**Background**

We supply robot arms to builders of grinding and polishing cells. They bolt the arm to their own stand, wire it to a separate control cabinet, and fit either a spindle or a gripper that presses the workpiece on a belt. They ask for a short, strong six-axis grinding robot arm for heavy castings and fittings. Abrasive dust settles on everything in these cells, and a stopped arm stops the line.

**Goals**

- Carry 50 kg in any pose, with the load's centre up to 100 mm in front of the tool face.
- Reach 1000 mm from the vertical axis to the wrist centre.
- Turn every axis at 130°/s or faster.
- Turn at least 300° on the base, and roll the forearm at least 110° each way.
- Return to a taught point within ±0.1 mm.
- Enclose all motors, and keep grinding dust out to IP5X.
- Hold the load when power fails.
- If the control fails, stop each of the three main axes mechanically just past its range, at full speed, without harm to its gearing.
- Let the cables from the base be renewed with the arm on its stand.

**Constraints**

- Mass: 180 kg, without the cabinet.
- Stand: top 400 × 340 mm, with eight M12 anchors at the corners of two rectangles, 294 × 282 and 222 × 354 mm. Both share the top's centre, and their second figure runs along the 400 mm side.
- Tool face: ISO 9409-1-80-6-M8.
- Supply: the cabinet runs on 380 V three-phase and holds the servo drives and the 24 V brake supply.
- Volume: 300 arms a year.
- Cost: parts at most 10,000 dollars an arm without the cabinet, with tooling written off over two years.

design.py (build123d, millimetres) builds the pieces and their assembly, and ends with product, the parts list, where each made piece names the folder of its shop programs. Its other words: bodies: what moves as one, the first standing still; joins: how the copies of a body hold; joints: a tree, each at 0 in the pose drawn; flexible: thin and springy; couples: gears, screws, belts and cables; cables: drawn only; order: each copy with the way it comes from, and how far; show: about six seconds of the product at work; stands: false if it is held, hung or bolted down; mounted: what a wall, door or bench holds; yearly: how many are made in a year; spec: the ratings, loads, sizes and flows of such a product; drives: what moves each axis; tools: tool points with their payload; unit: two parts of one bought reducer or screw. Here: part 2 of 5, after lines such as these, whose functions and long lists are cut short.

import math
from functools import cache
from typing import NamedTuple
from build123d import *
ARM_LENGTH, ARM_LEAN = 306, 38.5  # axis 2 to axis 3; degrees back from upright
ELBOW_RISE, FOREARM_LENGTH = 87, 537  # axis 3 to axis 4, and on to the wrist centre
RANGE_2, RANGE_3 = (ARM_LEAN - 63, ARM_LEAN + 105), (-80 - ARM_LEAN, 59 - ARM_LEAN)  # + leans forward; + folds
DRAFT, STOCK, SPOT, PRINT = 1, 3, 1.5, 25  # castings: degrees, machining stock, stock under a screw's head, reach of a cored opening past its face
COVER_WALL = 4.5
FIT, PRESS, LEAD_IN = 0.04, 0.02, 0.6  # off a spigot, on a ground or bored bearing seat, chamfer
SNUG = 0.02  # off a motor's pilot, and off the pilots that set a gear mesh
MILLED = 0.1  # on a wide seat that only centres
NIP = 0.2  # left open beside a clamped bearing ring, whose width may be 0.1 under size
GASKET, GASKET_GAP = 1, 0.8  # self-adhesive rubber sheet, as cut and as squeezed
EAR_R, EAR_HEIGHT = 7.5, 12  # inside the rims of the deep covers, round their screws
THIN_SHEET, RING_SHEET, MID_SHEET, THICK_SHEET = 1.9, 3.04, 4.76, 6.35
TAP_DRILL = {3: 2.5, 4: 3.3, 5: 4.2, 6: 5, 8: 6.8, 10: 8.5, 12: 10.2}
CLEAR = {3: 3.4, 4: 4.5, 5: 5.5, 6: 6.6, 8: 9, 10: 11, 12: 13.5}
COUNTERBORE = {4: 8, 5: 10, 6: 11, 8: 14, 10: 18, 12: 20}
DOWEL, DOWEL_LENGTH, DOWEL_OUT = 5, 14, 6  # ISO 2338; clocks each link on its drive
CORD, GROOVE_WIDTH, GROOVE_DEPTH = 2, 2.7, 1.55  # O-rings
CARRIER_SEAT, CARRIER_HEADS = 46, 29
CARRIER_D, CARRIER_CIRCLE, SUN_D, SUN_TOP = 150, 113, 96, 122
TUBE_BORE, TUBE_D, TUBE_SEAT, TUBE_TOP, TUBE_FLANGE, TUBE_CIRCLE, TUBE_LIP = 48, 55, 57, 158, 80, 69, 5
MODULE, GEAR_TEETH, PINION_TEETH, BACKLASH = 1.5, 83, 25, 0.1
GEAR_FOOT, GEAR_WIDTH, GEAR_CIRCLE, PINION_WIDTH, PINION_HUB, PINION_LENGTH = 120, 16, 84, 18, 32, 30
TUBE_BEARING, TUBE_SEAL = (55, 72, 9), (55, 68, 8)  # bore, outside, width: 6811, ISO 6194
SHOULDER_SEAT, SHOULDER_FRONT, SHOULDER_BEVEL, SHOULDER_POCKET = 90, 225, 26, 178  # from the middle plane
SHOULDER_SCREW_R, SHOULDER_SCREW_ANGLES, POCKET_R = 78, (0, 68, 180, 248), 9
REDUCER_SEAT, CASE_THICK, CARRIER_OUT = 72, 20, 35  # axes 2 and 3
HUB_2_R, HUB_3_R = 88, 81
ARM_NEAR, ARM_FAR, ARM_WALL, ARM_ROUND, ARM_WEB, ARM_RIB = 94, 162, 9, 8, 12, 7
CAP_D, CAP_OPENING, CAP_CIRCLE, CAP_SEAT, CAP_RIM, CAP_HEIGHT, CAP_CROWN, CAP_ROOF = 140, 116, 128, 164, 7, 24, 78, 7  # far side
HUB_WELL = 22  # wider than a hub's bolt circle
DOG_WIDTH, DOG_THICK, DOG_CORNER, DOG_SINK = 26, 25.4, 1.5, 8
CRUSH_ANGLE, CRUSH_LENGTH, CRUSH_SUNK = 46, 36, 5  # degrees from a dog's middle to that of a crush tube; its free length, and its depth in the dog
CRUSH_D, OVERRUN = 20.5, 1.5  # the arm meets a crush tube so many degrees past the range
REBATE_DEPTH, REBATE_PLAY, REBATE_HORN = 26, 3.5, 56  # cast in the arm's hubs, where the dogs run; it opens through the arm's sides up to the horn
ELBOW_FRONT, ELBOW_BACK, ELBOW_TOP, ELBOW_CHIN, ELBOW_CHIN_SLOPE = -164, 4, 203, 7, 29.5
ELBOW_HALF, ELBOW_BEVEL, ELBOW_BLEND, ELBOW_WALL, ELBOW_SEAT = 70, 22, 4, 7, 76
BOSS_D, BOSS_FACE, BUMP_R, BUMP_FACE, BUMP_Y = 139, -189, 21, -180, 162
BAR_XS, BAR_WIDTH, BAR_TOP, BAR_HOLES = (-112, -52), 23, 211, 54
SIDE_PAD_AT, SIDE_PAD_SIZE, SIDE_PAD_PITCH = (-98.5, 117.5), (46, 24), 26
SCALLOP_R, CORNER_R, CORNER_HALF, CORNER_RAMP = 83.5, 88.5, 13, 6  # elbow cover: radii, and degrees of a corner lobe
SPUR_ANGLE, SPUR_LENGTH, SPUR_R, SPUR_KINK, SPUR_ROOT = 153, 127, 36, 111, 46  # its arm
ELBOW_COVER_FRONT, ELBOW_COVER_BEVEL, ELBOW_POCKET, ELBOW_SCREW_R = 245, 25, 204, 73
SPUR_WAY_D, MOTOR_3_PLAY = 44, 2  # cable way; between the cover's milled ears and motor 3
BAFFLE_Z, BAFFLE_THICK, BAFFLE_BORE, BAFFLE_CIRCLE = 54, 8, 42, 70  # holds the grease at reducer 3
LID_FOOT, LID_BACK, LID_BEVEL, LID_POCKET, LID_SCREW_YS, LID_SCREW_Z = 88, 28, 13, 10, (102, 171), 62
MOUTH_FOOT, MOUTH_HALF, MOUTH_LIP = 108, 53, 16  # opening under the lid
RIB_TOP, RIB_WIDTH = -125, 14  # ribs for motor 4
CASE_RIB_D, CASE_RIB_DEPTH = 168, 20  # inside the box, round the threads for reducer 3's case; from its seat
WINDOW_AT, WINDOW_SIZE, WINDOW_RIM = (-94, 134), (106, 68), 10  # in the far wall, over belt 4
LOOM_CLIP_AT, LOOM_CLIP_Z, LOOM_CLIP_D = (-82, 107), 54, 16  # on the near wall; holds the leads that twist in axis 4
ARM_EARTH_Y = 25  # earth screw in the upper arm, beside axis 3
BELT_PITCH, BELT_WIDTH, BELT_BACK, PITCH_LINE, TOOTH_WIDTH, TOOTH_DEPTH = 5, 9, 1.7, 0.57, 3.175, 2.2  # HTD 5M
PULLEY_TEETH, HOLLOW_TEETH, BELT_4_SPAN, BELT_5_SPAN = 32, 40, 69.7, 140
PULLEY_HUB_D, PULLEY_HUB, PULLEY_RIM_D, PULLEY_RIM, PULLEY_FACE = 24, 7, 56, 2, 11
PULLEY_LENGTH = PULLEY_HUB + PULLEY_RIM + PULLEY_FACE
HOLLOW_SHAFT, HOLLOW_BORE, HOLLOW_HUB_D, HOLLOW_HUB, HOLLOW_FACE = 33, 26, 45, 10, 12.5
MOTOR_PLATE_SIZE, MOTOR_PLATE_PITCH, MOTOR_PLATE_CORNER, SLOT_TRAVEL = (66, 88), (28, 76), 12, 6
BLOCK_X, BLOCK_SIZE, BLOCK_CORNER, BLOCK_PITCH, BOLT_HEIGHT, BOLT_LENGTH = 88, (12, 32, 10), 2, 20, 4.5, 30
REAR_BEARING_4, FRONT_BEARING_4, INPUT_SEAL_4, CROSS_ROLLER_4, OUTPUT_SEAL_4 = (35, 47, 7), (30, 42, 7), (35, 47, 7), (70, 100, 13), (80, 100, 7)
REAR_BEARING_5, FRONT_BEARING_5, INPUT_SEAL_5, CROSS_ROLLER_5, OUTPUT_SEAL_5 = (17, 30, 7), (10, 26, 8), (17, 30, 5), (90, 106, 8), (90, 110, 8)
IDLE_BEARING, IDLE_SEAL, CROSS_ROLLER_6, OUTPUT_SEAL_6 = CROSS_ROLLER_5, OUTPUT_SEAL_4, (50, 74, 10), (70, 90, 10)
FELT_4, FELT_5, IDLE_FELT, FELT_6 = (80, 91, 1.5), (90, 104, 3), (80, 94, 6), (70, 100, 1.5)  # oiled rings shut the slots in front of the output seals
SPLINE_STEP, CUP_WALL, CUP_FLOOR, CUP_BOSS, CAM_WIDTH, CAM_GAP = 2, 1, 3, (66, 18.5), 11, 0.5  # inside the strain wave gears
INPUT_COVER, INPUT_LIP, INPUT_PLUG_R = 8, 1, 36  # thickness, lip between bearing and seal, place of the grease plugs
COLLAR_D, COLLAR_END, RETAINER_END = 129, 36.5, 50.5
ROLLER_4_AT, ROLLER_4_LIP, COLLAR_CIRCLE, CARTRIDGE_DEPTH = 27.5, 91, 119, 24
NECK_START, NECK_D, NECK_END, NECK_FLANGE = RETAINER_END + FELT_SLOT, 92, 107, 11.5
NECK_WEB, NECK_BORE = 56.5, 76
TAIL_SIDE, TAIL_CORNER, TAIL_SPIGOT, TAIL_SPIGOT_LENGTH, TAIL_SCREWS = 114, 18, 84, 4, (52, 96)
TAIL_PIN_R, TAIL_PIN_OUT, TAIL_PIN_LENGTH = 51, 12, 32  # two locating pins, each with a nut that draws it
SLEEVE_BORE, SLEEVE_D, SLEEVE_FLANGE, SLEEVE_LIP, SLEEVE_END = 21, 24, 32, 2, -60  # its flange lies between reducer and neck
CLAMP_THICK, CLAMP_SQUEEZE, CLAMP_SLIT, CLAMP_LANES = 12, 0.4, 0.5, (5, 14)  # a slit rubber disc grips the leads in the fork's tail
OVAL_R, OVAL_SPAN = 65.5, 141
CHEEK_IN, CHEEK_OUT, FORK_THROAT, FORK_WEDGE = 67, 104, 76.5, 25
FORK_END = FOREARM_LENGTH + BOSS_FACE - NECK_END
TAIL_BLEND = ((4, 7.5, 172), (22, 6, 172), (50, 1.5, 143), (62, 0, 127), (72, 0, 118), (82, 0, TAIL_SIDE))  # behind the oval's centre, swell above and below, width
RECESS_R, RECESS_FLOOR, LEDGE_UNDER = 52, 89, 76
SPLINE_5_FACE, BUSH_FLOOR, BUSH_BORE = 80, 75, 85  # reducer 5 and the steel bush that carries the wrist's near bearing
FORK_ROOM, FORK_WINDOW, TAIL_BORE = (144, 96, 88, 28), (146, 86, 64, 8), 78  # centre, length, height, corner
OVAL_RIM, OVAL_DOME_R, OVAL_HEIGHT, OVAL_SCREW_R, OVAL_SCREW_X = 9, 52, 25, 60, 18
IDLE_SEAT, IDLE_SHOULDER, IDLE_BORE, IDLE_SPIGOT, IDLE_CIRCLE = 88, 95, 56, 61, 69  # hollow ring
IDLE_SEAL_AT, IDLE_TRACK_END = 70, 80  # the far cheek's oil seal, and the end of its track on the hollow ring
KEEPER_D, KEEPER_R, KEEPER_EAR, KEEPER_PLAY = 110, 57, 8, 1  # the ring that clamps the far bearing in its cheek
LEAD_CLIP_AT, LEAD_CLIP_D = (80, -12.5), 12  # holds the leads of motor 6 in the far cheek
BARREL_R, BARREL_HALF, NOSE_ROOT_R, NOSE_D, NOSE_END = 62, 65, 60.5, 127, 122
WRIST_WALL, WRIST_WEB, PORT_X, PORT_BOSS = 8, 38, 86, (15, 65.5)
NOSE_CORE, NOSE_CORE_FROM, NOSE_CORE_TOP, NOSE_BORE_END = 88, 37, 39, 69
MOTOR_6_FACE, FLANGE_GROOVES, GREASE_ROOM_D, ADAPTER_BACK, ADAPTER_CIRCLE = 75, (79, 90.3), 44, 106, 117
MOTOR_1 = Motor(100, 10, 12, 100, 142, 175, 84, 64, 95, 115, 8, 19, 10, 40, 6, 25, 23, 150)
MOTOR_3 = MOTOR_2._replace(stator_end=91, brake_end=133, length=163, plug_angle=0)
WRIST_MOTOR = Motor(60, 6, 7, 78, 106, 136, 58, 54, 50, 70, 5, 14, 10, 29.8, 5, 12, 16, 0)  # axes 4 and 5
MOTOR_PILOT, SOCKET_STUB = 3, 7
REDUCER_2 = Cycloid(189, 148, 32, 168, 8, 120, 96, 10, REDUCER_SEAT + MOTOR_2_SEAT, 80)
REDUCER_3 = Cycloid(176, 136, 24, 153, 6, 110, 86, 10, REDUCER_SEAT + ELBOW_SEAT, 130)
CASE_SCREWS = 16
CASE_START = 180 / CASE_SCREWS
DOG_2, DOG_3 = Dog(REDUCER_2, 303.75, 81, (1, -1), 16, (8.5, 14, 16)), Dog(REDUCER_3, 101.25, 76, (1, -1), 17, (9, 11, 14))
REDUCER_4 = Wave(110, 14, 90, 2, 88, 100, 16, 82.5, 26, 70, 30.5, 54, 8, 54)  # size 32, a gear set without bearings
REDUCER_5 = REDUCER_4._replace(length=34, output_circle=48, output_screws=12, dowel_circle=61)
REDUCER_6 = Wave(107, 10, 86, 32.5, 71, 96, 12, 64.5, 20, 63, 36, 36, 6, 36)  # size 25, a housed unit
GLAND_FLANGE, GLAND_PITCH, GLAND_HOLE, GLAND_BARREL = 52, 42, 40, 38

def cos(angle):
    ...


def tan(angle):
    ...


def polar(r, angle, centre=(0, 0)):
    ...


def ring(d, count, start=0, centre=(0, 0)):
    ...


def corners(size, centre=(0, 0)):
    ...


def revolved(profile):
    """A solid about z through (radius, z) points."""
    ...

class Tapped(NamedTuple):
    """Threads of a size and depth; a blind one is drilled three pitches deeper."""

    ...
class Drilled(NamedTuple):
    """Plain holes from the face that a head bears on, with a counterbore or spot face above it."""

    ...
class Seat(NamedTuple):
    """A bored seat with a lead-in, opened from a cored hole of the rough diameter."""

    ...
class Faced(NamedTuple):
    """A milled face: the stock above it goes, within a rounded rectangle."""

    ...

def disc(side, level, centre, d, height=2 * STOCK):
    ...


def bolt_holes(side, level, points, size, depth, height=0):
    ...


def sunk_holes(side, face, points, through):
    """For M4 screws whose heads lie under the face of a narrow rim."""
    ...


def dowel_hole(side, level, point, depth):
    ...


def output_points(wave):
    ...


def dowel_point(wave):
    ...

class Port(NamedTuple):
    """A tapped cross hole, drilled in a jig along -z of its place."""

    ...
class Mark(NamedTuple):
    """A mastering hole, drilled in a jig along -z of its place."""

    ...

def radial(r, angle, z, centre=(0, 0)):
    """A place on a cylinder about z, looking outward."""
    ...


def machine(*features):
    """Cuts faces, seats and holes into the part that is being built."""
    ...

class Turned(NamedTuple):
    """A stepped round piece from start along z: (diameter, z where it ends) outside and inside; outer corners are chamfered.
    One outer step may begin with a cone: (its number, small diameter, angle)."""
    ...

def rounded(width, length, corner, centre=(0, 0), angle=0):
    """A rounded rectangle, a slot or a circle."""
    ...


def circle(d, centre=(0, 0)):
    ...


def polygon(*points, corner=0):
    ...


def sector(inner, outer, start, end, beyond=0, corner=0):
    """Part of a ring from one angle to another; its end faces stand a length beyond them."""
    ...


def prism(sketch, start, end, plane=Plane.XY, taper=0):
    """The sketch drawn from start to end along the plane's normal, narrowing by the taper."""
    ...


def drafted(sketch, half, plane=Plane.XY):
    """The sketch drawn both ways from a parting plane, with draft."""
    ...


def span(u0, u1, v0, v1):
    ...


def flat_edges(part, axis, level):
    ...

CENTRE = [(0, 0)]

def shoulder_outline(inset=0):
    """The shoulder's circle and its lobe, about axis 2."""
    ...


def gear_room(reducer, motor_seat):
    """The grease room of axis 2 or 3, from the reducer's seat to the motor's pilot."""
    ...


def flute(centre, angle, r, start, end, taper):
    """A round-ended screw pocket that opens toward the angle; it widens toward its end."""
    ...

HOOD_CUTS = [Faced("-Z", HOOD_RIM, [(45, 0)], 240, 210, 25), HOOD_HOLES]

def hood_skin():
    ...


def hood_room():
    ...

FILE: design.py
def make_hood():
    with BuildPart() as part:
        add(hood_skin())
        add(hood_room(), mode=Mode.SUBTRACT)
        machine(*HOOD_CUTS)
    return part.part


def cup(outline, rim, front, bevel, inset):
    """A drafted cup with a bevelled front: its outside, or with an inset the room in it."""
    foot, knee, top = rim - STOCK - bool(inset), front - bevel - 0.4 * inset, front - inset
    lean = (knee - rim) * tan(DRAFT)
    rows = ((foot, (foot - rim) * tan(DRAFT)), (knee - 1.2, lean - 0.02), (knee + 0.9, lean + 0.9), (top - 0.9, lean + top - knee - 0.9), (top, lean + top - knee + 1.2))
    with BuildPart() as part:
        loft([Plane.XY.offset(z) * outline(inset + more) for z, more in rows], ruled=True)
    return part.part


def cover_skin(outline, rim, front, bevel, holes, angles):
    with BuildPart() as part:
        add(cup(outline, rim, front, bevel, 0))
        for point, angle in zip(holes.points, angles):
            add(flute(point, angle, POCKET_R - 1, holes.level + SPOT, front + 1, DRAFT), mode=Mode.SUBTRACT)
    return part.part


def ear(point, angle):
    return rounded(30, 2 * EAR_R, EAR_R, polar(15 - EAR_R, angle, point), angle)


def ear_holes(rim, holes):
    return bolt_holes("-Z", rim, holes.points, 6, EAR_HEIGHT + 1)


def cover_room(outline, rim, front, bevel, holes, angles):
    with BuildPart() as part:
        add(cup(outline, rim, front, bevel, COVER_WALL))
        for point, angle in zip(holes.points, angles):
            add(prism(circle(CLEAR[6] + 3, point), rim, holes.level))  # keeps the drafted wall clear of the long screw
            add(prism(ear(point, angle), rim - 2 * STOCK, rim + EAR_HEIGHT), mode=Mode.SUBTRACT)
            add(flute(point, angle, POCKET_R + COVER_WALL - 1, front + 1, holes.level - holes.depth + 1, 0), mode=Mode.SUBTRACT)
    return part.part


SHOULDER_RIM = SHOULDER_SEAT + GASKET_GAP
SHOULDER_COVER_HOLES = bolt_holes("+Z", SHOULDER_POCKET, [polar(SHOULDER_SCREW_R, angle) for angle in SHOULDER_SCREW_ANGLES], 6, 8, 2)
SHOULDER_COVER_CUTS = [Faced("-Z", SHOULDER_RIM, [(0, -18)], 210, 250, 25), SHOULDER_COVER_HOLES, ear_holes(SHOULDER_RIM, SHOULDER_COVER_HOLES)]
SHOULDER_COVER = (shoulder_outline, SHOULDER_RIM, SHOULDER_FRONT, SHOULDER_BEVEL, SHOULDER_COVER_HOLES, SHOULDER_SCREW_ANGLES)


def make_shoulder_cover():
    with BuildPart() as part:
        add(cover_skin(*SHOULDER_COVER))
        add(cover_room(*SHOULDER_COVER), mode=Mode.SUBTRACT)
        machine(*SHOULDER_COVER_CUTS)
    return part.part


def elbow_outline(inset=0):
    """The elbow cover about axis 3: a circle, four lobes over the motor's corners, and a spur for its cables."""
    low, high, tip = SCALLOP_R - inset, CORNER_R - inset, SPUR_R - inset
    root = math.degrees(math.asin((SPUR_ROOT - 0.72 * inset) / high))
    with BuildSketch() as sketch:
        with BuildLine():
            for lobe in (45, 135, 225, 315):
                first, last = max(lobe - CORNER_HALF, 0) if lobe > 45 else root, lobe + CORNER_HALF if lobe < 315 else 360 - root
                RadiusArc(polar(high, first), polar(high, last), -high)
                if lobe < 315:
                    start, end = polar(low, last + CORNER_RAMP), polar(low, lobe + 90 - CORNER_HALF - CORNER_RAMP)
                    Line(polar(high, last), start)
                    RadiusArc(start, end, -low)
                    Line(end, polar(high, lobe + 90 - CORNER_HALF))
            for side in (1, -1):
                Polyline(polar(high, side * root), (SPUR_KINK - 0.1 * inset, side * (tip + 0.6)), (SPUR_LENGTH, side * tip))
            ThreePointArc((SPUR_LENGTH, -tip), (SPUR_LENGTH + tip, 0), (SPUR_LENGTH, tip))
        make_face()
    return sketch.sketch.rotate(Axis.Z, SPUR_ANGLE)


ELBOW_RIM = ELBOW_SEAT + GASKET_GAP
ELBOW_SCREW_ANGLES = [SPUR_ANGLE + angle for angle in (90, 180, 270)]
ELBOW_COVER_HOLES = bolt_holes("+Z", ELBOW_POCKET, [polar(ELBOW_SCREW_R, angle) for angle in ELBOW_SCREW_ANGLES], 6, 8, 2)
MOTOR_3_ROOM = Faced("-Z", ELBOW_RIM + EAR_HEIGHT + 1, CENTRE, *[MOTOR_3.frame + 2 * MOTOR_3_PLAY] * 2, MOTOR_3.corner + MOTOR_3_PLAY, EAR_HEIGHT + 1, -SPUR_ANGLE)
ELBOW_COVER_CUTS = [Faced("-Z", ELBOW_RIM, [(-30, 2)], 280, 220, 25), ELBOW_COVER_HOLES, ear_holes(ELBOW_RIM, ELBOW_COVER_HOLES), MOTOR_3_ROOM]
ELBOW_COVER = (elbow_outline, ELBOW_RIM, ELBOW_COVER_FRONT, ELBOW_COVER_BEVEL, ELBOW_COVER_HOLES, ELBOW_SCREW_ANGLES)


def make_elbow_cover():
    with BuildPart() as part:
        add(cover_skin(*ELBOW_COVER))
        add(cover_room(*ELBOW_COVER), mode=Mode.SUBTRACT)
        machine(*ELBOW_COVER_CUTS)
    return part.part


def box_section(foot, inset=0, half=ELBOW_HALF, corner=4):
    """The elbow box seen from behind, in (y, z): its top edges are bevelled."""
    top, side, slant = ELBOW_TOP - inset, half - inset, ELBOW_TOP + ELBOW_HALF - ELBOW_BEVEL - math.sqrt(2) * inset
    return polygon((foot + inset, -side), (slant - side, -side), (top, top - slant), (top, slant - top), (slant - side, side), (foot + inset, side), corner=corner)


def lid_outline(inset=0):
    return box_section(LID_FOOT, inset)


LID_RIM = ELBOW_BACK + GASKET_GAP
LID_POINTS = [(y, z) for y in LID_SCREW_YS for z in (-LID_SCREW_Z, LID_SCREW_Z)]
LID_HOLES = bolt_holes("+Z", LID_POCKET, LID_POINTS, 5, LID_POCKET - LID_RIM + 1, 2)
LID_CUTS = [Faced("-Z", LID_RIM, [((LID_FOOT + ELBOW_TOP) / 2, 0)], 140, 170, 25), LID_HOLES]


@cache
def elbow_lid_skin():
    """x and y of the lid are y and z of the elbow."""
    with BuildPart() as part:
        loft([Plane.XY.offset(z) * lid_outline(inset) for z, inset in ((LID_RIM - STOCK, 0), (LID_BACK - LID_BEVEL, 0.3), (LID_BACK, LID_BEVEL))], ruled=True)
        for y, z in LID_POINTS:
            add(flute((y, z), math.copysign(90, z), 6.5, LID_POCKET + SPOT, LID_BACK + 1, 5 * DRAFT), mode=Mode.SUBTRACT)
    return part.part


def elbow_lid_room():
    return prism(box_section(MOUTH_FOOT - 9, 9, MOUTH_HALF + 4), LID_RIM - STOCK - 1, LID_BACK - COVER_WALL - 1, taper=10)


def make_elbow_lid():
    with BuildPart() as part:
        add(elbow_lid_skin())
        add(elbow_lid_room(), mode=Mode.SUBTRACT)
        machine(*LID_CUTS)
    return part.part


def oval(r):
    return rounded(OVAL_SPAN + 2 * r, 2 * r, r, (OVAL_SPAN / 2, 0))


OVAL_POINTS = [(-OVAL_SCREW_R, 0), (OVAL_SPAN + OVAL_SCREW_R, 0), *corners((OVAL_SPAN - 2 * OVAL_SCREW_X, 2 * OVAL_SCREW_R - 1), (OVAL_SPAN / 2, 0))]
OVAL_HOLES = bolt_holes("+Z", OVAL_RIM - 4.5, OVAL_POINTS, 4, OVAL_RIM - 3.5, 5)
OVAL_CUTS = [Faced("-Z", 0, [(OVAL_SPAN / 2, 0)], 300, 160, 25), OVAL_HOLES]


@cache
def oval_cover_skin():
    with BuildPart() as part:
        extrude(Plane.XY.offset(-STOCK) * oval(OVAL_R), OVAL_RIM + STOCK, taper=DRAFT)
        fillet(flat_edges(part, Axis.Z, OVAL_RIM), 4)
        extrude(Plane.XY.offset(OVAL_RIM) * oval(OVAL_DOME_R), OVAL_HEIGHT - OVAL_RIM, taper=5 * DRAFT)
        fillet(flat_edges(part, Axis.Z, OVAL_HEIGHT), 6)
        fillet(part.faces().filter_by(Plane.XY).sort_by(Axis.Z)[1].inner_wires()[0].edges(), 2)
    return part.part


def oval_cover_room():
    with BuildPart() as part:
        extrude(Plane.XY.offset(-STOCK) * oval(OVAL_DOME_R - 3.5), OVAL_HEIGHT + STOCK - COVER_WALL, taper=5 * DRAFT)
        fillet(flat_edges(part, Axis.Z, OVAL_HEIGHT - COVER_WALL), 3)
    return part.part


def make_oval_cover():
    with BuildPart() as part:
        add(oval_cover_skin())
        add(oval_cover_room(), mode=Mode.SUBTRACT)
        machine(*OVAL_CUTS)
    return part.part


CAP_POINTS = ring(CAP_CIRCLE, 6, 30)
CAP_HOLES = bolt_holes("+Z", CAP_RIM - SPOT, CAP_POINTS, 4, CAP_RIM, 2)
CAP_CUTS = [disc("-Z", 0, (0, 0), CAP_D + 10), CAP_HOLES, disc("+Z", CAP_HEIGHT, (0, 0), CAP_CROWN + 10),
            disc("+Z", CAP_HEIGHT - CAP_ROOF - 1, (0, 0), GLAND_HOLE, CAP_ROOF + 1), Tapped("+Z", CAP_HEIGHT, corners((GLAND_PITCH,) * 2), 4, CAP_ROOF, True)]


def arm_cap_skin():
    r, opening, crown = CAP_D / 2, CAP_OPENING / 2, CAP_CROWN / 2
    with BuildPart() as part:
        with BuildSketch(Plane.XZ) as section:
            Polygon((0, -STOCK), (r + 0.2, -STOCK), (r, CAP_RIM), (opening - 2, CAP_RIM),
                    (crown, CAP_HEIGHT - 1), (crown - 6, CAP_HEIGHT + 2), (0, CAP_HEIGHT + 2), align=None)
            fillet([v for v in section.vertices() if v.X > 1 and 0 < v.Y < CAP_HEIGHT - 2], 2)
        revolve(axis=Axis.Z)
    return part.part


def arm_cap_room():
    opening, ceiling = CAP_OPENING / 2, CAP_HEIGHT - CAP_ROOF
    with BuildPart() as part:
        with BuildSketch(Plane.XZ) as section:
            Polygon((0, ceiling), (CAP_CROWN / 2 - 4, ceiling), (opening - 8, 2), (opening - 7, -STOCK), (0, -STOCK), align=None)
            fillet([v for v in section.vertices() if v.X > 1 and v.Y > 0], 3)
        revolve(axis=Axis.Z)
    return part.part


def make_arm_cap():
    with BuildPart() as part:
        add(arm_cap_skin())
        add(arm_cap_room(), mode=Mode.SUBTRACT)
        machine(*CAP_CUTS)
    return part.part


# ================================================================ upper arm: x from axis 2 to axis 3
HUBS = (((0, 0), REDUCER_2), ((ARM_LENGTH, 0), REDUCER_3))
ARM_PARTING, ARM_SEAT = -(ARM_NEAR + ARM_FAR) / 2, -REDUCER_SEAT - CARRIER_OUT
ARM_HOLES = [bolt_holes("-Z", ARM_SEAT - ARM_WEB, ring(reducer.arm_circle, 12, 15, at), reducer.arm_screw, ARM_WEB + 1) for at, reducer in HUBS]
ARM_DOWELS = [polar(reducer.arm_circle / 2 - 14, 0, at) for at, reducer in HUBS]
ARM_CUTS = [
    *[Seat("+Z", -ARM_NEAR, [at], reducer.carrier + MILLED, -ARM_SEAT - ARM_NEAR, 0) for at, reducer in HUBS],
    *[dowel_hole("+Z", ARM_SEAT, point, DOWEL_OUT + 2) for point in ARM_DOWELS],
    *[disc("-Z", -CAP_SEAT, at, CAP_D + 10) for at, _ in HUBS],
    *[disc("-Z", ARM_SEAT - ARM_WEB, at, reducer.arm_circle + HUB_WELL - 3, STOCK + 1) for at, reducer in HUBS],
    *ARM_HOLES,
    Tapped("-Z", -CAP_SEAT, [(x + at[0], y) for at, _ in HUBS for x, y in CAP_POINTS], 4, 8),
    Tapped("-Z", ARM_SEAT - ARM_WEB, [(ARM_LENGTH, ARM_EARTH_Y)], 5, ARM_WEB, True),
]
ARM_MARKS = [Mark(radial(r, angle, ARM_PARTING - 10, at)) for (at, _), r, angle in zip(HUBS, (HUB_2_R, HUB_3_R), (135, -72))]
DOG_SWEEPS = (((0, 0), DOG_2, [DOG_2.angle - 90 + ARM_LEAN - angle for angle in RANGE_2[::-1]]),  # hub, dog, and where its middle stands at the ends of the range
              ((ARM_LENGTH, 0), DOG_3, [DOG_3.angle - 90 + ARM_LEAN + angle for angle in RANGE_3]))


def belt_loop(first, second, distance):
    """Two circles, at the origin and on +x, with their tangents."""
    angle, end = math.degrees(math.acos((first - second) / distance)), (distance, 0)
    with BuildSketch() as sketch:
        with BuildLine():
            ThreePointArc(polar(first, angle), polar(first, 180), polar(first, -angle))
            Line(polar(first, -angle), polar(second, -angle, end))
            ThreePointArc(polar(second, -angle, end), polar(second, 0, end), polar(second, angle, end))
            Line(polar(second, angle, end), polar(first, angle))
        make_face()
    return sketch.sketch


def arm_outline(inset=0):
    return belt_loop(HUB_2_R - inset, HUB_3_R - inset, ARM_LENGTH)


def rebate(at, dog, sweep, inner, more):
    """The part of a hub that a dog and its crush tubes sweep, with more at each end and outside."""
    reach, horn = dog.r + DOG_WIDTH / 2 + REBATE_PLAY + more, (REBATE_HORN + more) * (-1 if at[0] else 1)
    with BuildSketch() as sketch:
        Circle(reach)
        add(span(-3 * horn, horn, -2 * reach, 2 * reach))
        add(sector(inner, 1.3 * reach, sweep[0] - CRUSH_ANGLE - OVERRUN, sweep[1] + CRUSH_ANGLE + OVERRUN, CRUSH_LENGTH / 2 + more), mode=Mode.INTERSECT)
    return Pos(*at) * sketch.sketch


@cache
def upper_arm_skin():
    with BuildPart() as part:
        add(drafted(arm_outline(), (ARM_FAR - ARM_NEAR) / 2, Plane.XY.offset(ARM_PARTING)))
        fillet(flat_edges(part, Axis.Z, -ARM_NEAR) + flat_edges(part, Axis.Z, -ARM_FAR), ARM_ROUND)
        for at, reducer in HUBS:
            add(prism(circle(CAP_D + 2, at), 1 - ARM_FAR, -CAP_SEAT - STOCK, taper=5 * DRAFT))
            add(prism(circle(reducer.carrier - 2 * STOCK, at), 1 - ARM_NEAR, ARM_SEAT + STOCK, taper=5 * DRAFT), mode=Mode.SUBTRACT)
        lean = (REBATE_DEPTH + 1) * tan(2 * DRAFT)
        for at, dog, sweep in DOG_SWEEPS:
            add(prism(rebate(at, dog, sweep, dog.r - DOG_WIDTH / 2 - REBATE_PLAY, lean), 1 - ARM_NEAR, -ARM_NEAR - REBATE_DEPTH, taper=2 * DRAFT), mode=Mode.SUBTRACT)
    return part.part


@cache
def upper_arm_room():
    floor = -ARM_NEAR - ARM_WALL
    with BuildPart() as part:
        add(prism(arm_outline(ARM_WALL), floor, ARM_WALL - ARM_FAR))
        fillet(flat_edges(part, Axis.Z, floor) + flat_edges(part, Axis.Z, ARM_WALL - ARM_FAR), 4)
        for at, reducer in HUBS:
            add(prism(circle(reducer.carrier + 24, at), floor + 1, ARM_SEAT - ARM_WEB - STOCK, taper=15), mode=Mode.SUBTRACT)
            add(prism(circle(CAP_OPENING, at), ARM_PARTING, -CAP_SEAT - PRINT))
        for at, dog, sweep in DOG_SWEEPS:
            add(prism(rebate(at, dog, sweep, (dog.reducer.arm_circle + HUB_WELL) / 2, ARM_WALL), floor + 1, ARM_PARTING), mode=Mode.SUBTRACT)
        for y in (-30, 30):
            add(prism(rounded(ARM_LENGTH - 100, ARM_RIB, 2, (ARM_LENGTH / 2, y)), floor + 1, ARM_SEAT - ARM_WEB), mode=Mode.SUBTRACT)
    return part.part


def make_upper_arm():
    with BuildPart() as part:
        add(upper_arm_skin())
        add(upper_arm_room(), mode=Mode.SUBTRACT)
        machine(*ARM_CUTS, *ARM_MARKS)
    return part.part


# ================================================================ elbow housing, about axis 3, parted at z = 0
AXIS_4, MOTOR_4_Y = (ELBOW_RISE, 0), ELBOW_RISE + BELT_4_SPAN
SPUR_WAY_AT = polar(SPUR_LENGTH - 4, SPUR_ANGLE)
ELBOW_PLATE_SIZE = [size + 2 * WINDOW_RIM for size in WINDOW_SIZE]
ELBOW_PLATE_POINTS = [(x * (WINDOW_SIZE[0] + WINDOW_RIM) / 2, y * (WINDOW_SIZE[1] + WINDOW_RIM) / 2) for x in (-1, 0, 1) for y in (-1, 1)]
FAR_WALL, COLLAR_START = REDUCER_SEAT - ELBOW_HALF + ELBOW_WALL, 180 / REDUCER_4.screws

PULL_HOLE = Drilled("+Y", ELBOW_TOP, [(RIB_TOP + THICK_SHEET / 2, 0)], CLEAR[4], ELBOW_WALL + 1, COUNTERBORE[5], BAR_TOP - ELBOW_TOP)  # for the screw that tightens belt 4
ELBOW_CUTS = [
    Faced("+Z", ELBOW_SEAT, [(-35, 22)], 270, 240, 25),
    Seat("+Z", ELBOW_SEAT, CENTRE, MOTOR_3.pilot, MOTOR_PILOT + 1, MOTOR_3.pilot - 10),
    Seat("+Z", BAFFLE_Z + BAFFLE_THICK, CENTRE, BAFFLE_BORE, BAFFLE_THICK + 1, BAFFLE_BORE - 2 * STOCK, 0),  # the datum of both pilots
    bolt_holes("+Z", BAFFLE_Z + BAFFLE_THICK, ring(BAFFLE_CIRCLE, 4), 6, BAFFLE_THICK),
    Tapped("+Z", ELBOW_SEAT, ring(MOTOR_3.circle, 4, SPUR_ANGLE + 45), MOTOR_3.screw, 15),
    Tapped("+Z", ELBOW_SEAT, ELBOW_COVER_HOLES.points, 6, 14),
    Tapped("+Z", ELBOW_SEAT, ring(SIDE_PAD_PITCH, 2, 0, SIDE_PAD_AT), 5, 8),
    Faced("-Z", -REDUCER_SEAT, [(-35, 44)], 270, 290, 25),
    Seat("-Z", -REDUCER_SEAT, CENTRE, REDUCER_3.pilot, REDUCER_3.pilot_length + 2, REDUCER_3.pilot - 2 * STOCK),
    Tapped("-Z", -REDUCER_SEAT, ring(REDUCER_3.case_circle, CASE_SCREWS, CASE_START), REDUCER_3.case_screw, 14),
    Tapped("-Z", -REDUCER_SEAT, [(WINDOW_AT[0] + x, WINDOW_AT[1] + y) for x, y in ELBOW_PLATE_POINTS], 4, FAR_WALL, True),
    disc("-X", BOSS_FACE, AXIS_4, BOSS_D + 10),
    Seat("-X", BOSS_FACE, [AXIS_4], REDUCER_4.flange + MILLED, CARTRIDGE_DEPTH, REDUCER_4.flange - 2 * STOCK),
    Tapped("-X", BOSS_FACE, ring(COLLAR_CIRCLE, REDUCER_4.screws, COLLAR_START, AXIS_4), 4, 11),
    Faced("+X", ELBOW_BACK, [(LID_FOOT - 0.5 + 70, 0)], 140, 200, 25),
    Faced("+X", RIB_TOP, [(MOTOR_4_Y, z * MOTOR_PLATE_PITCH[1] / 2) for z in (1, -1)], 54, 19.05, 9.525, STOCK + 1),
    Tapped("+X", RIB_TOP, corners(MOTOR_PLATE_PITCH, (MOTOR_4_Y, 0)), 5, 11),
    Tapped("+X", ELBOW_BACK, LID_POINTS, 5, 12),
    Faced("+Y", BAR_TOP, [(sum(BAR_XS) / 2, 0)], 110, 170, 25),
    Tapped("+Y", BAR_TOP, [(x, z) for x in BAR_XS for z in (-BAR_HOLES, BAR_HOLES)], 8, 14),  # for equipment, and for the third lifting eye
    PULL_HOLE,
]
ELBOW_PORTS = [Port(radial(SCALLOP_R + 0.7, SPUR_ANGLE - angle, -20), 8, 11.5, 18) for angle in (180, 90)]  # grease in and out
ELBOW_MARK, LOOM_THREAD = Mark(radial(CORNER_R, 18, -42)), Tapped("-Z", LOOM_CLIP_Z, [LOOM_CLIP_AT], 4, 9)


def elbow_side(inset, back):
    """The box seen from the side: its chin slopes down to the barrel."""
    front, chin = ELBOW_FRONT + inset, ELBOW_CHIN + inset * (1 / cos(ELBOW_CHIN_SLOPE) - tan(ELBOW_CHIN_SLOPE))
    heel = (-30, chin - (-30 - front) * tan(ELBOW_CHIN_SLOPE))
    return polygon((front, chin), heel, (back, 0), (back, ELBOW_TOP - inset), (front, ELBOW_TOP - inset), corner=5)


@cache
def elbow_housing_skin():
    lean = ELBOW_HALF * tan(DRAFT)
    with BuildPart() as part:
        add(drafted(elbow_side(-lean, ELBOW_BACK + STOCK + lean), ELBOW_HALF))
        fillet(flat_edges(part, Axis.Z, ELBOW_HALF) + flat_edges(part, Axis.Z, -ELBOW_HALF), 3)
        for side in (1, -1):
            edge = ELBOW_TOP + ELBOW_HALF - ELBOW_BEVEL
            add(prism(polygon((edge - 80, side * 80), (edge - 30, side * 30), (edge - 30, side * 80)), ELBOW_FRONT - 5, 20, Plane.YZ), mode=Mode.SUBTRACT)
        fillet([edge for edge in part.edges() if edge.length > 100 and edge.center().Y > ELBOW_TOP - ELBOW_BEVEL - 1 and abs(edge.center().Z) > 1], ELBOW_BLEND)
        add(drafted(elbow_outline(-0.7), ELBOW_SEAT + STOCK) & (prism(circle(2 * CORNER_R + 4), -REDUCER_SEAT - STOCK, 0) + prism(circle(400), 0, 100)))
        boss = prism(circle(BOSS_D, AXIS_4), BOSS_FACE - 10, ELBOW_FRONT + 4, Plane.YZ)
        add(boss & drafted(span(BOSS_FACE - STOCK - lean, 0, 0, ELBOW_TOP), ELBOW_SEAT))
        with BuildPart() as cove:  # from the boss into the front wall
            with BuildSketch(Plane.XY):
                add(span(ELBOW_FRONT - ELBOW_BLEND - lean, ELBOW_FRONT + 4, ELBOW_RISE + BOSS_D / 2 - 1, ELBOW_RISE + BOSS_D / 2 + ELBOW_BLEND))
                add(circle(2 * ELBOW_BLEND + 0.2, (ELBOW_FRONT - ELBOW_BLEND - lean / 2, ELBOW_RISE + BOSS_D / 2 + ELBOW_BLEND)), mode=Mode.SUBTRACT)
            revolve(axis=Axis((0, ELBOW_RISE, 0), (1, 0, 0)))
            add(prism(span(BOSS_FACE, 0, 0, ELBOW_TOP), 3 - ELBOW_HALF, ELBOW_HALF - 3), mode=Mode.INTERSECT)
        with BuildPart() as bump:  # over the end of motor 4's shaft
            add(drafted(span(BUMP_FACE, ELBOW_FRONT + 12, ELBOW_RISE, ELBOW_TOP), BUMP_R + 1))
            add(prism(rounded(2 * BUMP_R + 30, 2 * BUMP_R, BUMP_R, (BUMP_Y - 15, 0)), BUMP_FACE - 1, ELBOW_FRONT + 4, Plane.YZ), mode=Mode.INTERSECT)
            chamfer([e for e in bump.edges() if e.bounding_box().max.X < BUMP_FACE + 1 and e.bounding_box().size.Y + abs(e.center().Z) > 0
                     and (abs(e.center().Z) > 0.1)], 4)
        for x in BAR_XS:
            bar = prism(rounded(2 * BAR_HOLES + BAR_WIDTH, BAR_WIDTH, BAR_WIDTH / 2, (x, 0), 90), -ELBOW_TOP + ELBOW_BEVEL, -BAR_TOP - 10, Plane.XZ)
            add(bar & drafted(span(x - BAR_WIDTH / 2 + 0.1, x + BAR_WIDTH / 2 - 0.1, 0, BAR_TOP + STOCK + lean), ELBOW_HALF))
        pad = prism(rounded(*SIDE_PAD_SIZE, SIDE_PAD_SIZE[1] / 2, SIDE_PAD_AT), ELBOW_HALF - 1, ELBOW_SEAT + STOCK, taper=5 * DRAFT)
        add(pad.fillet(2.5, pad.edges().group_by(Axis.Z)[-1]))
        fillet(part.edges(Select.NEW), 2.5)
        add(prism(rounded(*[size + 1 for size in ELBOW_PLATE_SIZE], 5, WINDOW_AT), 1 - ELBOW_HALF, -REDUCER_SEAT - STOCK, taper=5 * DRAFT))
    return part.part


@cache
def elbow_housing_room():
    inside, front = ELBOW_HALF - ELBOW_WALL, ELBOW_FRONT + ELBOW_WALL
    with BuildPart() as part:
        add(prism(elbow_side(ELBOW_WALL, ELBOW_BACK - MOUTH_LIP), -inside, inside))
        add(prism(box_section(-100, ELBOW_WALL), ELBOW_FRONT, ELBOW_BACK, Plane.YZ), mode=Mode.INTERSECT)
        barrel_r, rib_r, rib_end = REDUCER_3.pilot / 2 + STOCK + ELBOW_WALL + 2, CASE_RIB_D / 2, CASE_RIB_DEPTH - REDUCER_SEAT
        with BuildSketch(Plane.XZ) as barrel:
            Polygon((0, -ELBOW_HALF), (rib_r, -ELBOW_HALF), (rib_r, rib_end), (barrel_r, rib_end + rib_r - barrel_r), (barrel_r, ELBOW_HALF), (0, ELBOW_HALF), align=None)
            fillet([v for v in barrel.vertices() if abs(v.Y) < inside], ELBOW_BLEND)
        revolve(axis=Axis.Z, mode=Mode.SUBTRACT)
        add(prism(box_section(MOUTH_FOOT - ELBOW_WALL, ELBOW_WALL, MOUTH_HALF + ELBOW_WALL), ELBOW_BACK - MOUTH_LIP - 10, ELBOW_BACK + PRINT, Plane.YZ))
        add(prism(circle(REDUCER_4.flange - 2 * STOCK, AXIS_4), BOSS_FACE - PRINT, front + 1, Plane.YZ))
        add(prism(circle(2 * BUMP_R - 14, (BUMP_Y + 2, 0)), front + 1, BUMP_FACE + ELBOW_WALL, Plane.YZ))
        add(prism(rounded(*WINDOW_SIZE, 8, WINDOW_AT), 1 - inside, -REDUCER_SEAT - PRINT))
        add(prism(circle(20, LOOM_CLIP_AT), inside + 1, LOOM_CLIP_Z, taper=3 * DRAFT), mode=Mode.SUBTRACT)
        for side in (1, -1):
            rib = rounded(MOTOR_PLATE_PITCH[0] + 20, RIB_WIDTH, RIB_WIDTH / 2, (MOTOR_4_Y, side * MOTOR_PLATE_PITCH[1] / 2))
            add(prism(rib, ELBOW_FRONT, RIB_TOP + STOCK, Plane.YZ), mode=Mode.SUBTRACT)
        add(prism(circle(SPUR_WAY_D, SPUR_WAY_AT), inside - 1, ELBOW_SEAT + PRINT))
        add(gear_room(REDUCER_3, ELBOW_SEAT))
        add(prism(circle(MOTOR_3.frame) - circle(BAFFLE_BORE - 2 * STOCK), BAFFLE_Z, BAFFLE_Z + BAFFLE_THICK), mode=Mode.SUBTRACT)
    return part.part


def make_elbow_housing():
    with BuildPart() as part:
        add(elbow_housing_skin())
        add(elbow_housing_room(), mode=Mode.SUBTRACT)
        machine(*ELBOW_CUTS, *ELBOW_PORTS, ELBOW_MARK, LOOM_THREAD)
    return part.part


# ================================================================ fork, about axis 5, parted at y = 0
TAIL_POINTS = corners(TAIL_SCREWS) + corners(TAIL_SCREWS[::-1])
BLOCK_POINTS = ring(BLOCK_PITCH, 2, 90, (BLOCK_X, 0))
WAVE_POINTS = ring(REDUCER_5.circle, REDUCER_5.screws, COLLAR_START)
IDLE_END, KEEPER_POINTS, TAIL_PINS = IDLE_SEAT + IDLE_BEARING[2], ring(2 * KEEPER_R, 6, 30), ring(2 * TAIL_PIN_R, 2)
CLAMP_SEAT = FORK_END - TAIL_SPIGOT_LENGTH - CLAMP_THICK
KEEPER_FLOOR = IDLE_END - NIP
KEEPER_HOLES = bolt_holes("+Z", RING_SHEET, KEEPER_POINTS, 3, RING_SHEET)
FORK_MARK = Mark(radial(OVAL_R, 120, -CHEEK_IN - 10))
FORK_CUTS = [
    Faced("+Z", CHEEK_OUT, [(OVAL_SPAN / 2, 0)], 300, 160, 25),
    Faced("+Z", RECESS_FLOOR, [(OVAL_SPAN / 2, 0)], OVAL_SPAN + 2 * RECESS_R, 2 * RECESS_R, RECESS_R, CHEEK_OUT - RECESS_FLOOR),
    Seat("+Z", CHEEK_OUT, CENTRE, REDUCER_5.flange + 1, CHEEK_OUT - BUSH_FLOOR, 2 * RECESS_R, 0),
    Seat("+Z", BUSH_FLOOR, CENTRE, CROSS_ROLLER_5[0], BUSH_FLOOR - CHEEK_IN + 1, CROSS_ROLLER_5[0] - 2 * STOCK),
    Tapped("+Z", BUSH_FLOOR, WAVE_POINTS, 4, BUSH_FLOOR - CHEEK_IN, True),
    Tapped("+Z", RECESS_FLOOR, corners(MOTOR_PLATE_PITCH, (BELT_5_SPAN, 0)), 5, RECESS_FLOOR - LEDGE_UNDER, True),
    Tapped("+Z", RECESS_FLOOR, BLOCK_POINTS, 4, 8),
    Tapped("+Z", CHEEK_OUT, OVAL_POINTS, 4, 9),
    Faced("-Z", -CHEEK_OUT, [(OVAL_SPAN / 2, 0)], 300, 160, 25),
    Seat("-Z", -CHEEK_OUT, CENTRE, KEEPER_D + KEEPER_PLAY, CHEEK_OUT - KEEPER_FLOOR, IDLE_FELT[1], 0),
    Seat("-Z", -KEEPER_FLOOR, CENTRE, IDLE_BEARING[1], KEEPER_FLOOR - IDLE_SEAT, IDLE_FELT[1], 0.4),
    Seat("-Z", -IDLE_SEAT, CENTRE, IDLE_SEAL[1], IDLE_SEAT - IDLE_SEAL_AT, IDLE_FELT[1], 0.4),
    Drilled("-Z", -KEEPER_FLOOR, KEEPER_POINTS, TAP_DRILL[3], 1, KEEPER_EAR + KEEPER_PLAY, CHEEK_OUT - KEEPER_FLOOR),
    Tapped("-Z", -KEEPER_FLOOR, KEEPER_POINTS, 3, 9),
    Tapped("-Z", -CHEEK_OUT, [*OVAL_POINTS, LEAD_CLIP_AT], 4, 9),
    Faced("+X", FORK_END, CENTRE, TAIL_SIDE + 30, TAIL_SIDE + 30, 25),
    Seat("+X", FORK_END, CENTRE, TAIL_SPIGOT, FORK_END - CLAMP_SEAT, TAIL_BORE),
    Tapped("+X", FORK_END, TAIL_POINTS, 6, 15),
    Drilled("+X", FORK_END, TAIL_PINS, DOWEL - 0.02, TAIL_PIN_LENGTH - TAIL_PIN_OUT - NECK_FLANGE + 2, reamed=True),
]


def tail_section(x, height, width):
    """Across the fork's tail; the sides lean in from the parting."""
    y, z = height / 2, width / 2
    with BuildSketch(Plane.YZ.offset(x)) as sketch:
        Polygon((y, z - 0.4), (0, z + 0.7), (-y, z - 0.4), (-y, 0.4 - z), (0, -z - 0.7), (y, 0.4 - z), align=None)
        fillet([v for v in sketch.vertices() if abs(v.X) > 1], TAIL_CORNER)
    return sketch.sketch


@cache
def fork_skin():
    lean, reach = OVAL_R * tan(DRAFT), OVAL_R + 5
    wide, end = CHEEK_OUT + STOCK + lean, FORK_END + STOCK + lean
    rows = [(OVAL_SPAN + x, TAIL_SIDE + 2 * swell, width) for x, swell, width in TAIL_BLEND] + [(end + 2, TAIL_SIDE, TAIL_SIDE)]
    with BuildPart() as part:
        extrude(oval(OVAL_R), wide + 1, both=True)
        loft([tail_section(*row) for row in rows], ruled=True)
        add(drafted(span(-reach, end, -wide, wide), reach, Plane.XZ), mode=Mode.INTERSECT)
        mouth = FORK_THROAT + reach * tan(FORK_WEDGE)
        wedge = prism(polygon((-reach, -reach), (mouth, -reach), (FORK_THROAT, 0), (mouth, reach), (-reach, reach)), -wide, wide)
        flare = CHEEK_IN + reach * tan(DRAFT)
        between = polygon((reach, flare), (0, CHEEK_IN), (-reach, flare), (-reach, -flare), (0, -CHEEK_IN), (reach, -flare))
        add(wedge & prism(between, -reach, mouth, Plane.YZ), mode=Mode.SUBTRACT)
    return part.part


@cache
def fork_room():
    out = CHEEK_OUT + PRINT
    with BuildPart() as part:
        add(prism(rounded(*FORK_ROOM[1:], (FORK_ROOM[0], 0)), -out, LEDGE_UNDER))
        add(prism(rounded(*FORK_WINDOW[1:], (FORK_WINDOW[0], 0)), LEDGE_UNDER - 1, out))
        add(prism(oval(RECESS_R - STOCK), RECESS_FLOOR + STOCK, out))
        add(prism(circle(2 * (RECESS_R - STOCK)), BUSH_FLOOR + STOCK, RECESS_FLOOR + STOCK))
        add(prism(circle(CROSS_ROLLER_5[0] - 2 * STOCK), CHEEK_IN - 1, out))
        add(prism(circle(IDLE_FELT[1]), 1 - CHEEK_IN, -out))
        add(prism(rounded(OVAL_SPAN - 12, 2 * RECESS_R - 6, 24, (OVAL_SPAN - 15, 0)) & oval(RECESS_R - 1), -RECESS_FLOOR, -out))
        add(prism(circle(16, LEAD_CLIP_AT), -RECESS_FLOOR, -CHEEK_OUT - STOCK, taper=5 * DRAFT), mode=Mode.SUBTRACT)
        add(prism(circle(TAIL_BORE), OVAL_SPAN, FORK_END + PRINT, Plane.YZ))
    return part.part


def make_fork():
    with BuildPart() as part:
        add(fork_skin())
        add(fork_room(), mode=Mode.SUBTRACT)
        machine(*FORK_CUTS, FORK_MARK)
    return part.part


# ================================================================ wrist body: x toward the tool, parted at y = 0
WRIST_SEAT, SEAL_5_AT = SPLINE_5_FACE - REDUCER_5.length, BARREL_HALF - OUTPUT_SEAL_5[2]
ROLLER_5_AT, WRIST_FLOOR = SEAL_5_AT - CROSS_ROLLER_5[2] - 0.5, WRIST_SEAT + SPLINE_STEP
WRIST_HOLES = bolt_holes("-Z", WRIST_WEB, output_points(REDUCER_5), 6, WRIST_SEAT - WRIST_WEB + 1)
ADAPTER_POINTS, IDLE_POINTS = ring(ADAPTER_CIRCLE, 12, 15), ring(IDLE_CIRCLE, 6, 30)
WRIST_CORE, WRIST_EYE = CROSS_ROLLER_5[1] - 2 * STOCK, 30
WRIST_CUTS = [
    disc("+Z", BARREL_HALF, (0, 0), 2 * BARREL_R + 10),
    Seat("+Z", BARREL_HALF, CENTRE, OUTPUT_SEAL_5[1], OUTPUT_SEAL_5[2], WRIST_CORE),
    Seat("+Z", SEAL_5_AT, CENTRE, CROSS_ROLLER_5[1] + SNUG, SEAL_5_AT - ROLLER_5_AT, WRIST_CORE),  # the bearing is set with retaining compound
    disc("+Z", WRIST_FLOOR, (0, 0), WRIST_CORE + 1, STOCK + 1),
    Seat("+Z", WRIST_FLOOR, CENTRE, REDUCER_5.output, SPLINE_STEP, WRIST_EYE, 0.4),
    Seat("+Z", WRIST_SEAT, CENTRE, WRIST_EYE + 4, WRIST_SEAT - WRIST_WEB + STOCK + 1, WRIST_EYE, 0),  # the datum of both bearings' seats
    dowel_hole("+Z", WRIST_SEAT, dowel_point(REDUCER_5), WRIST_SEAT - WRIST_WEB + 5),
    disc("-Z", -BARREL_HALF, (0, 0), 2 * BARREL_R + 10),
    Seat("-Z", -BARREL_HALF, CENTRE, IDLE_SPIGOT, WRIST_WALL + 4, IDLE_SPIGOT - 2 * STOCK),
    disc("-Z", WRIST_WEB, (0, 0), IDLE_SPIGOT - 1, STOCK + 1),
    WRIST_HOLES,
    Tapped("-Z", -BARREL_HALF, IDLE_POINTS, 4, WRIST_WALL + 3, True),
    disc("+X", NOSE_END, (0, 0), NOSE_D + 10),
    Seat("+X", NOSE_END, CENTRE, REDUCER_6.flange + MILLED, NOSE_END - NOSE_BORE_END, REDUCER_6.flange - 2 * STOCK, 1),
    Tapped("+X", NOSE_END, ADAPTER_POINTS, 4, 10),
]
WRIST_PORT = Port(Plane((PORT_X, PORT_BOSS[1], 0), z_dir=(0, 1, 0)).location, 6, 8, PORT_BOSS[1] - REDUCER_6.flange / 2 + 2)
WRIST_MARK = Mark(radial(BARREL_R, -60, 6 - BARREL_HALF))


@cache
def wrist_body_skin():
    lean = BARREL_R * tan(DRAFT)
    wide, end = BARREL_HALF + STOCK + lean, NOSE_END + STOCK + lean
    with BuildPart() as part:
        Cylinder(BARREL_R, 2 * wide + 2)
        add(revolved([(0, 0), (NOSE_ROOT_R, 0), (NOSE_D / 2, NOSE_END), (NOSE_D / 2, end + 1), (0, end + 1)]).moved(Plane.YZ.location * Rot(0, 0, 90)))
        add(drafted(span(-BARREL_R - 5, end, -wide, wide), NOSE_D, Plane.XZ), mode=Mode.INTERSECT)
        add(prism(circle(PORT_BOSS[0] + 2, (PORT_X, 0)), 8 - PORT_BOSS[1], -PORT_BOSS[1], Plane.XZ, taper=7))
    return part.part


@cache
def wrist_body_room():
    with BuildPart() as part:
        add(prism(circle(2 * (BARREL_R - WRIST_WALL)), WRIST_WALL + 3 - BARREL_HALF, WRIST_WEB - STOCK))
        fillet(part.edges().filter_by(GeomType.CIRCLE), 3)
        add(prism(circle(NOSE_CORE) & span(-NOSE_CORE, NOSE_CORE, -NOSE_CORE, NOSE_CORE_TOP), NOSE_CORE_FROM, NOSE_BORE_END, Plane.YZ))
        add(prism(circle(REDUCER_6.flange - 2 * STOCK), NOSE_BORE_END - STOCK, NOSE_END + PRINT, Plane.YZ))
        add(prism(circle(IDLE_SPIGOT - 2 * STOCK), 0, -BARREL_HALF - PRINT))
        add(prism(circle(WRIST_CORE), WRIST_FLOOR + STOCK, BARREL_HALF + PRINT))
        add(prism(circle(WRIST_EYE), 0, BARREL_HALF))
    return part.part


def make_wrist_body():
    with BuildPart() as part:
        add(wrist_body_skin())
        add(wrist_body_room(), mode=Mode.SUBTRACT)
        machine(*WRIST_CUTS, WRIST_PORT, WRIST_MARK)
    return part.part


# ================================================================ turned pieces
TUBE_GROOVE = CARRIER_SEAT + 8
TUBE = Turned(CARRIER_SEAT - TUBE_LIP,
              [(TUBE_FLANGE, CARRIER_SEAT), (TUBE_SEAT - FIT, TUBE_GROOVE), (TUBE_SEAT - 2 * GROOVE_DEPTH, TUBE_GROOVE + GROOVE_WIDTH),
               (TUBE_SEAT - FIT, SUN_TOP), (TUBE_D - 0.01, TUBE_TOP)], [(TUBE_BORE, TUBE_TOP)])  # the centre bearing slides on; its outer ring is pressed into the gear
TUBE_HOLES = bolt_holes("-Z", CARRIER_SEAT - TUBE_LIP, ring(TUBE_CIRCLE, 3, 30), 4, TUBE_LIP)


def make_cable_tube():
    with BuildPart() as part:
        add(TUBE.solid())
        machine(TUBE_HOLES)
    return part.part


def spur_teeth(teeth, width):
    """Involute teeth, 20 degrees, the first on +x."""
    pitch = MODULE * teeth / 2
    base, tip, root = pitch * cos(20), pitch + MODULE + 0.1, pitch - 1.25 * MODULE
    involute = lambda r: math.degrees(math.tan(a := math.acos(min(base / r, 1))) - a)
    half = lambda r: math.degrees((math.pi * MODULE - BACKLASH * 2) / 4 / pitch) + involute(pitch) - involute(r)
    low = max(base, root + 0.35 * MODULE)
    with BuildPart() as part:
        with BuildSketch():
            with BuildLine():
                for k in range(teeth):
                    at, foot = 360 * k / teeth, half(low) + math.degrees(0.2 * MODULE / root)
                    for side in (-1, 1):
                        Line(polar(root, at + side * foot), polar(low, at + side * half(low)))
                        ThreePointArc(*[polar(r, at + side * half(r)) for r in (low, pitch, tip)])
                    Line(polar(tip, at - half(tip)), polar(tip, at + half(tip)))
                    Line(polar(root, at + foot), polar(root, at + 360 / teeth - foot))
            make_face()
        extrude(amount=width)
    return part.part


def keyway_depth(motor):
    """From the axis to the floor of a hub's keyway, DIN 6885."""
    return motor.shaft / 2 + 0.4 * motor.key + 0.3


def hub_keyway(motor, start, end):
    return prism(span(0, keyway_depth(motor), -motor.key / 2, motor.key / 2), start, end)


GEAR_RECESS = SUN_TOP - GEAR_FOOT
CENTRE_GEAR = Turned(0, [(MODULE * (GEAR_TEETH + 2), GEAR_WIDTH)],
                     [(SUN_D, GEAR_RECESS), (TUBE_BEARING[1] - PRESS, GEAR_RECESS + TUBE_BEARING[2] + 0.2), (TUBE_BEARING[1] - 6, GEAR_WIDTH)], 0.4)
GEAR_HOLES = bolt_holes("+Z", GEAR_WIDTH, ring(GEAR_CIRCLE, 6), 5, GEAR_WIDTH)
PINION = Turned(0, [(MODULE * (PINION_TEETH + 2), PINION_WIDTH), (PINION_HUB, PINION_LENGTH)], [(MOTOR_1.shaft, PINION_LENGTH)], 0.4)
PINION_WALL = (PINION_HUB - MOTOR_1.shaft) / 2
PINION_PORT = Port(radial(PINION_HUB / 2, 90, (PINION_WIDTH + PINION_LENGTH) / 2), 5, PINION_WALL + 2.2, PINION_WALL + 4)


def make_centre_gear():
    with BuildPart() as part:
        add(CENTRE_GEAR.solid())
        add(spur_teeth(GEAR_TEETH, GEAR_WIDTH), mode=Mode.INTERSECT)
        machine(GEAR_HOLES)
    return part.part


def make_pinion():
    with BuildPart() as part:
        add(PINION.solid())
        add(spur_teeth(PINION_TEETH, PINION_LENGTH), mode=Mode.INTERSECT)
        add(hub_keyway(MOTOR_1, 0, PINION_LENGTH), mode=Mode.SUBTRACT)
        machine(PINION_PORT)
    return part.part


def pulley_d(teeth):
    return round(teeth * BELT_PITCH / math.pi - 2 * PITCH_LINE, 1)


def belt_grooves(teeth, start, end):
    """Cuts the grooves of a toothed pulley."""
    with BuildSketch(Plane.XY.offset(start)) as grooves:
        with PolarLocations(pulley_d(teeth) / 2 - TOOTH_DEPTH + 3, teeth):
            SlotOverall(6, TOOTH_WIDTH)
    extrude(grooves.sketch, end - start, mode=Mode.SUBTRACT)


PULLEY = Turned(0, [(PULLEY_HUB_D, PULLEY_HUB), (PULLEY_RIM_D, PULLEY_HUB + PULLEY_RIM), (pulley_d(PULLEY_TEETH), PULLEY_LENGTH)],
                [(WRIST_MOTOR.shaft, PULLEY_LENGTH)], 0.3)
INPUT_PULLEY = PULLEY._replace(start=PULLEY_HUB, outside=PULLEY.outside[1:])  # without a hub, so that the belt runs close to the bearing
HOLLOW_PULLEY = Turned(0, [(HOLLOW_HUB_D, HOLLOW_HUB), (pulley_d(HOLLOW_TEETH), HOLLOW_HUB + HOLLOW_FACE)], [(HOLLOW_SHAFT, HOLLOW_HUB + HOLLOW_FACE)], 0.3)
HOLLOW_WALL = (HOLLOW_HUB_D - HOLLOW_SHAFT) / 2
HOLLOW_PORTS = [Port(radial(HOLLOW_HUB_D / 2, angle, HOLLOW_HUB / 2), 4, HOLLOW_WALL + 1.8, HOLLOW_WALL + 3) for angle in (0, 90)]
HOLLOW_FLAT = 0.5  # under each set screw


def toothed_pulley(blank):
    with BuildPart() as part:
        add(blank.solid())
        belt_grooves(PULLEY_TEETH, PULLEY_HUB + PULLEY_RIM, PULLEY_LENGTH)
        add(hub_keyway(WRIST_MOTOR, 0, PULLEY_LENGTH), mode=Mode.SUBTRACT)
    return part.part


def make_pulley():
    return toothed_pulley(PULLEY)


def make_input_pulley():
    return toothed_pulley(INPUT_PULLEY)


def make_hollow_pulley():
    with BuildPart() as part:
        add(HOLLOW_PULLEY.solid())
        belt_grooves(HOLLOW_TEETH, HOLLOW_HUB, HOLLOW_HUB + HOLLOW_FACE)
        machine(*HOLLOW_PORTS)
    return part.part


# Reducers 4 and 5 are closed from behind by a cover that holds the input's rear bearing and its seal; z = 0 is the front of the circular spline.
# That bearing is set with retaining compound and alone locates the input; the front one slides in its seat against a wave spring.
COVER_BACK, REAR_SEAT = -REDUCER_4.thick - INPUT_COVER, SPLINE_STEP - REDUCER_4.thick
INPUT_HOLES = sunk_holes("-Z", COVER_BACK, WAVE_POINTS, INPUT_COVER)
INPUT_PLUGS = Tapped("-Z", COVER_BACK, ring(2 * INPUT_PLUG_R, 2, 90), 6, REAR_SEAT - COVER_BACK, True)  # grease in and out


def input_seal_seat(bearing):
    return REAR_SEAT - bearing[2] - INPUT_LIP


def input_cover_blank(bearing, seal):
    lip = input_seal_seat(bearing)
    return Turned(lip - seal[2], [(seal[1] + 10, COVER_BACK), (REDUCER_4.flange - 0.4, -REDUCER_4.thick), (REDUCER_4.recess - FIT, REAR_SEAT)],
                  [(seal[1], lip), (bearing[1] - 4, lip + INPUT_LIP), (bearing[1] + SNUG, REAR_SEAT)], 0.4)


INPUT_COVER_4, INPUT_COVER_5 = input_cover_blank(REAR_BEARING_4, INPUT_SEAL_4), input_cover_blank(REAR_BEARING_5, INPUT_SEAL_5)


def input_cover(blank):
    with BuildPart() as part:
        add(blank.solid())
        machine(INPUT_HOLES, INPUT_PLUGS)
    return part.part


def make_axis_4_input_cover():
    return input_cover(INPUT_COVER_4)


def make_axis_5_input_cover():
    return input_cover(INPUT_COVER_5)


ROLLER_4_END, SEAL_4_AT = ROLLER_4_AT + CROSS_ROLLER_4[2], RETAINER_END - OUTPUT_SEAL_4[2]
COLLAR_POINTS = ring(COLLAR_CIRCLE, REDUCER_4.screws, COLLAR_START)

COLLAR = Turned(0, [(COLLAR_D, COLLAR_END)],
                [(REDUCER_4.pilot, SPLINE_STEP + 0.5), (REDUCER_4.cup + 3.5, ROLLER_4_AT - 3.5), (ROLLER_4_LIP, ROLLER_4_AT), (CROSS_ROLLER_4[1], COLLAR_END)])
COLLAR_CUTS = [bolt_holes("-Z", 0, COLLAR_POINTS, 4, COLLAR_END), Tapped("-Z", 0, WAVE_POINTS, 4, 14)]
RETAINER = Turned(COLLAR_END + NIP, [(COLLAR_D, RETAINER_END)], [(CROSS_ROLLER_4[1] + FIT, ROLLER_4_END), (ROLLER_4_LIP, SEAL_4_AT), (OUTPUT_SEAL_4[1], RETAINER_END)])
RETAINER_HOLES, RETAINER_MARK = sunk_holes("+Z", RETAINER_END, COLLAR_POINTS, RETAINER_END - RETAINER.start), Mark(radial(COLLAR_D / 2, 90, SEAL_4_AT))


def make_collar():
    with BuildPart() as part:
        add(COLLAR.solid())
        machine(*COLLAR_CUTS)
    return part.part


def make_bearing_retainer():
    """Bears on the split outer ring of axis 4's bearing and stands clear of the collar, so that its screws press the ring shut. It holds the oil seal."""
    with BuildPart() as part:
        add(RETAINER.solid())
        machine(RETAINER_HOLES, RETAINER_MARK)
    return part.part


NECK_BACK = REDUCER_4.length + NIP
NECK_BLANK = Turned(NECK_BACK,
                    [(CROSS_ROLLER_4[0] - 0.01, ROLLER_4_END), (OUTPUT_SEAL_4[0], NECK_START), (NECK_D, NECK_END - NECK_FLANGE), (148, NECK_END),
                     (TAIL_SPIGOT - FIT, NECK_END + TAIL_SPIGOT_LENGTH)],
                    [(SLEEVE_FLANGE + 0.4, REDUCER_4.length + SLEEVE_LIP + 0.1), (SLEEVE_D, NECK_WEB), (NECK_BORE, NECK_END + TAIL_SPIGOT_LENGTH)])
NECK_HOLES = bolt_holes("+Z", NECK_WEB, output_points(REDUCER_4), 6, NECK_WEB - NECK_BACK)
TAIL_HOLES = bolt_holes("+Z", NECK_END, TAIL_POINTS, 6, NECK_FLANGE)
NECK_CUTS = [TAIL_HOLES, Drilled("+Z", NECK_END, TAIL_PINS, DOWEL + 0.02, NECK_FLANGE, reamed=True),
             NECK_HOLES._replace(side="-Z", level=NECK_BACK), dowel_hole("-Z", NECK_BACK, dowel_point(REDUCER_4), DOWEL_OUT + 2)]
NECK_MARK = Mark(radial(NECK_D / 2, 90, NECK_WEB + 10))


def tail_outline():
    return rounded(TAIL_SIDE, TAIL_SIDE, TAIL_CORNER)
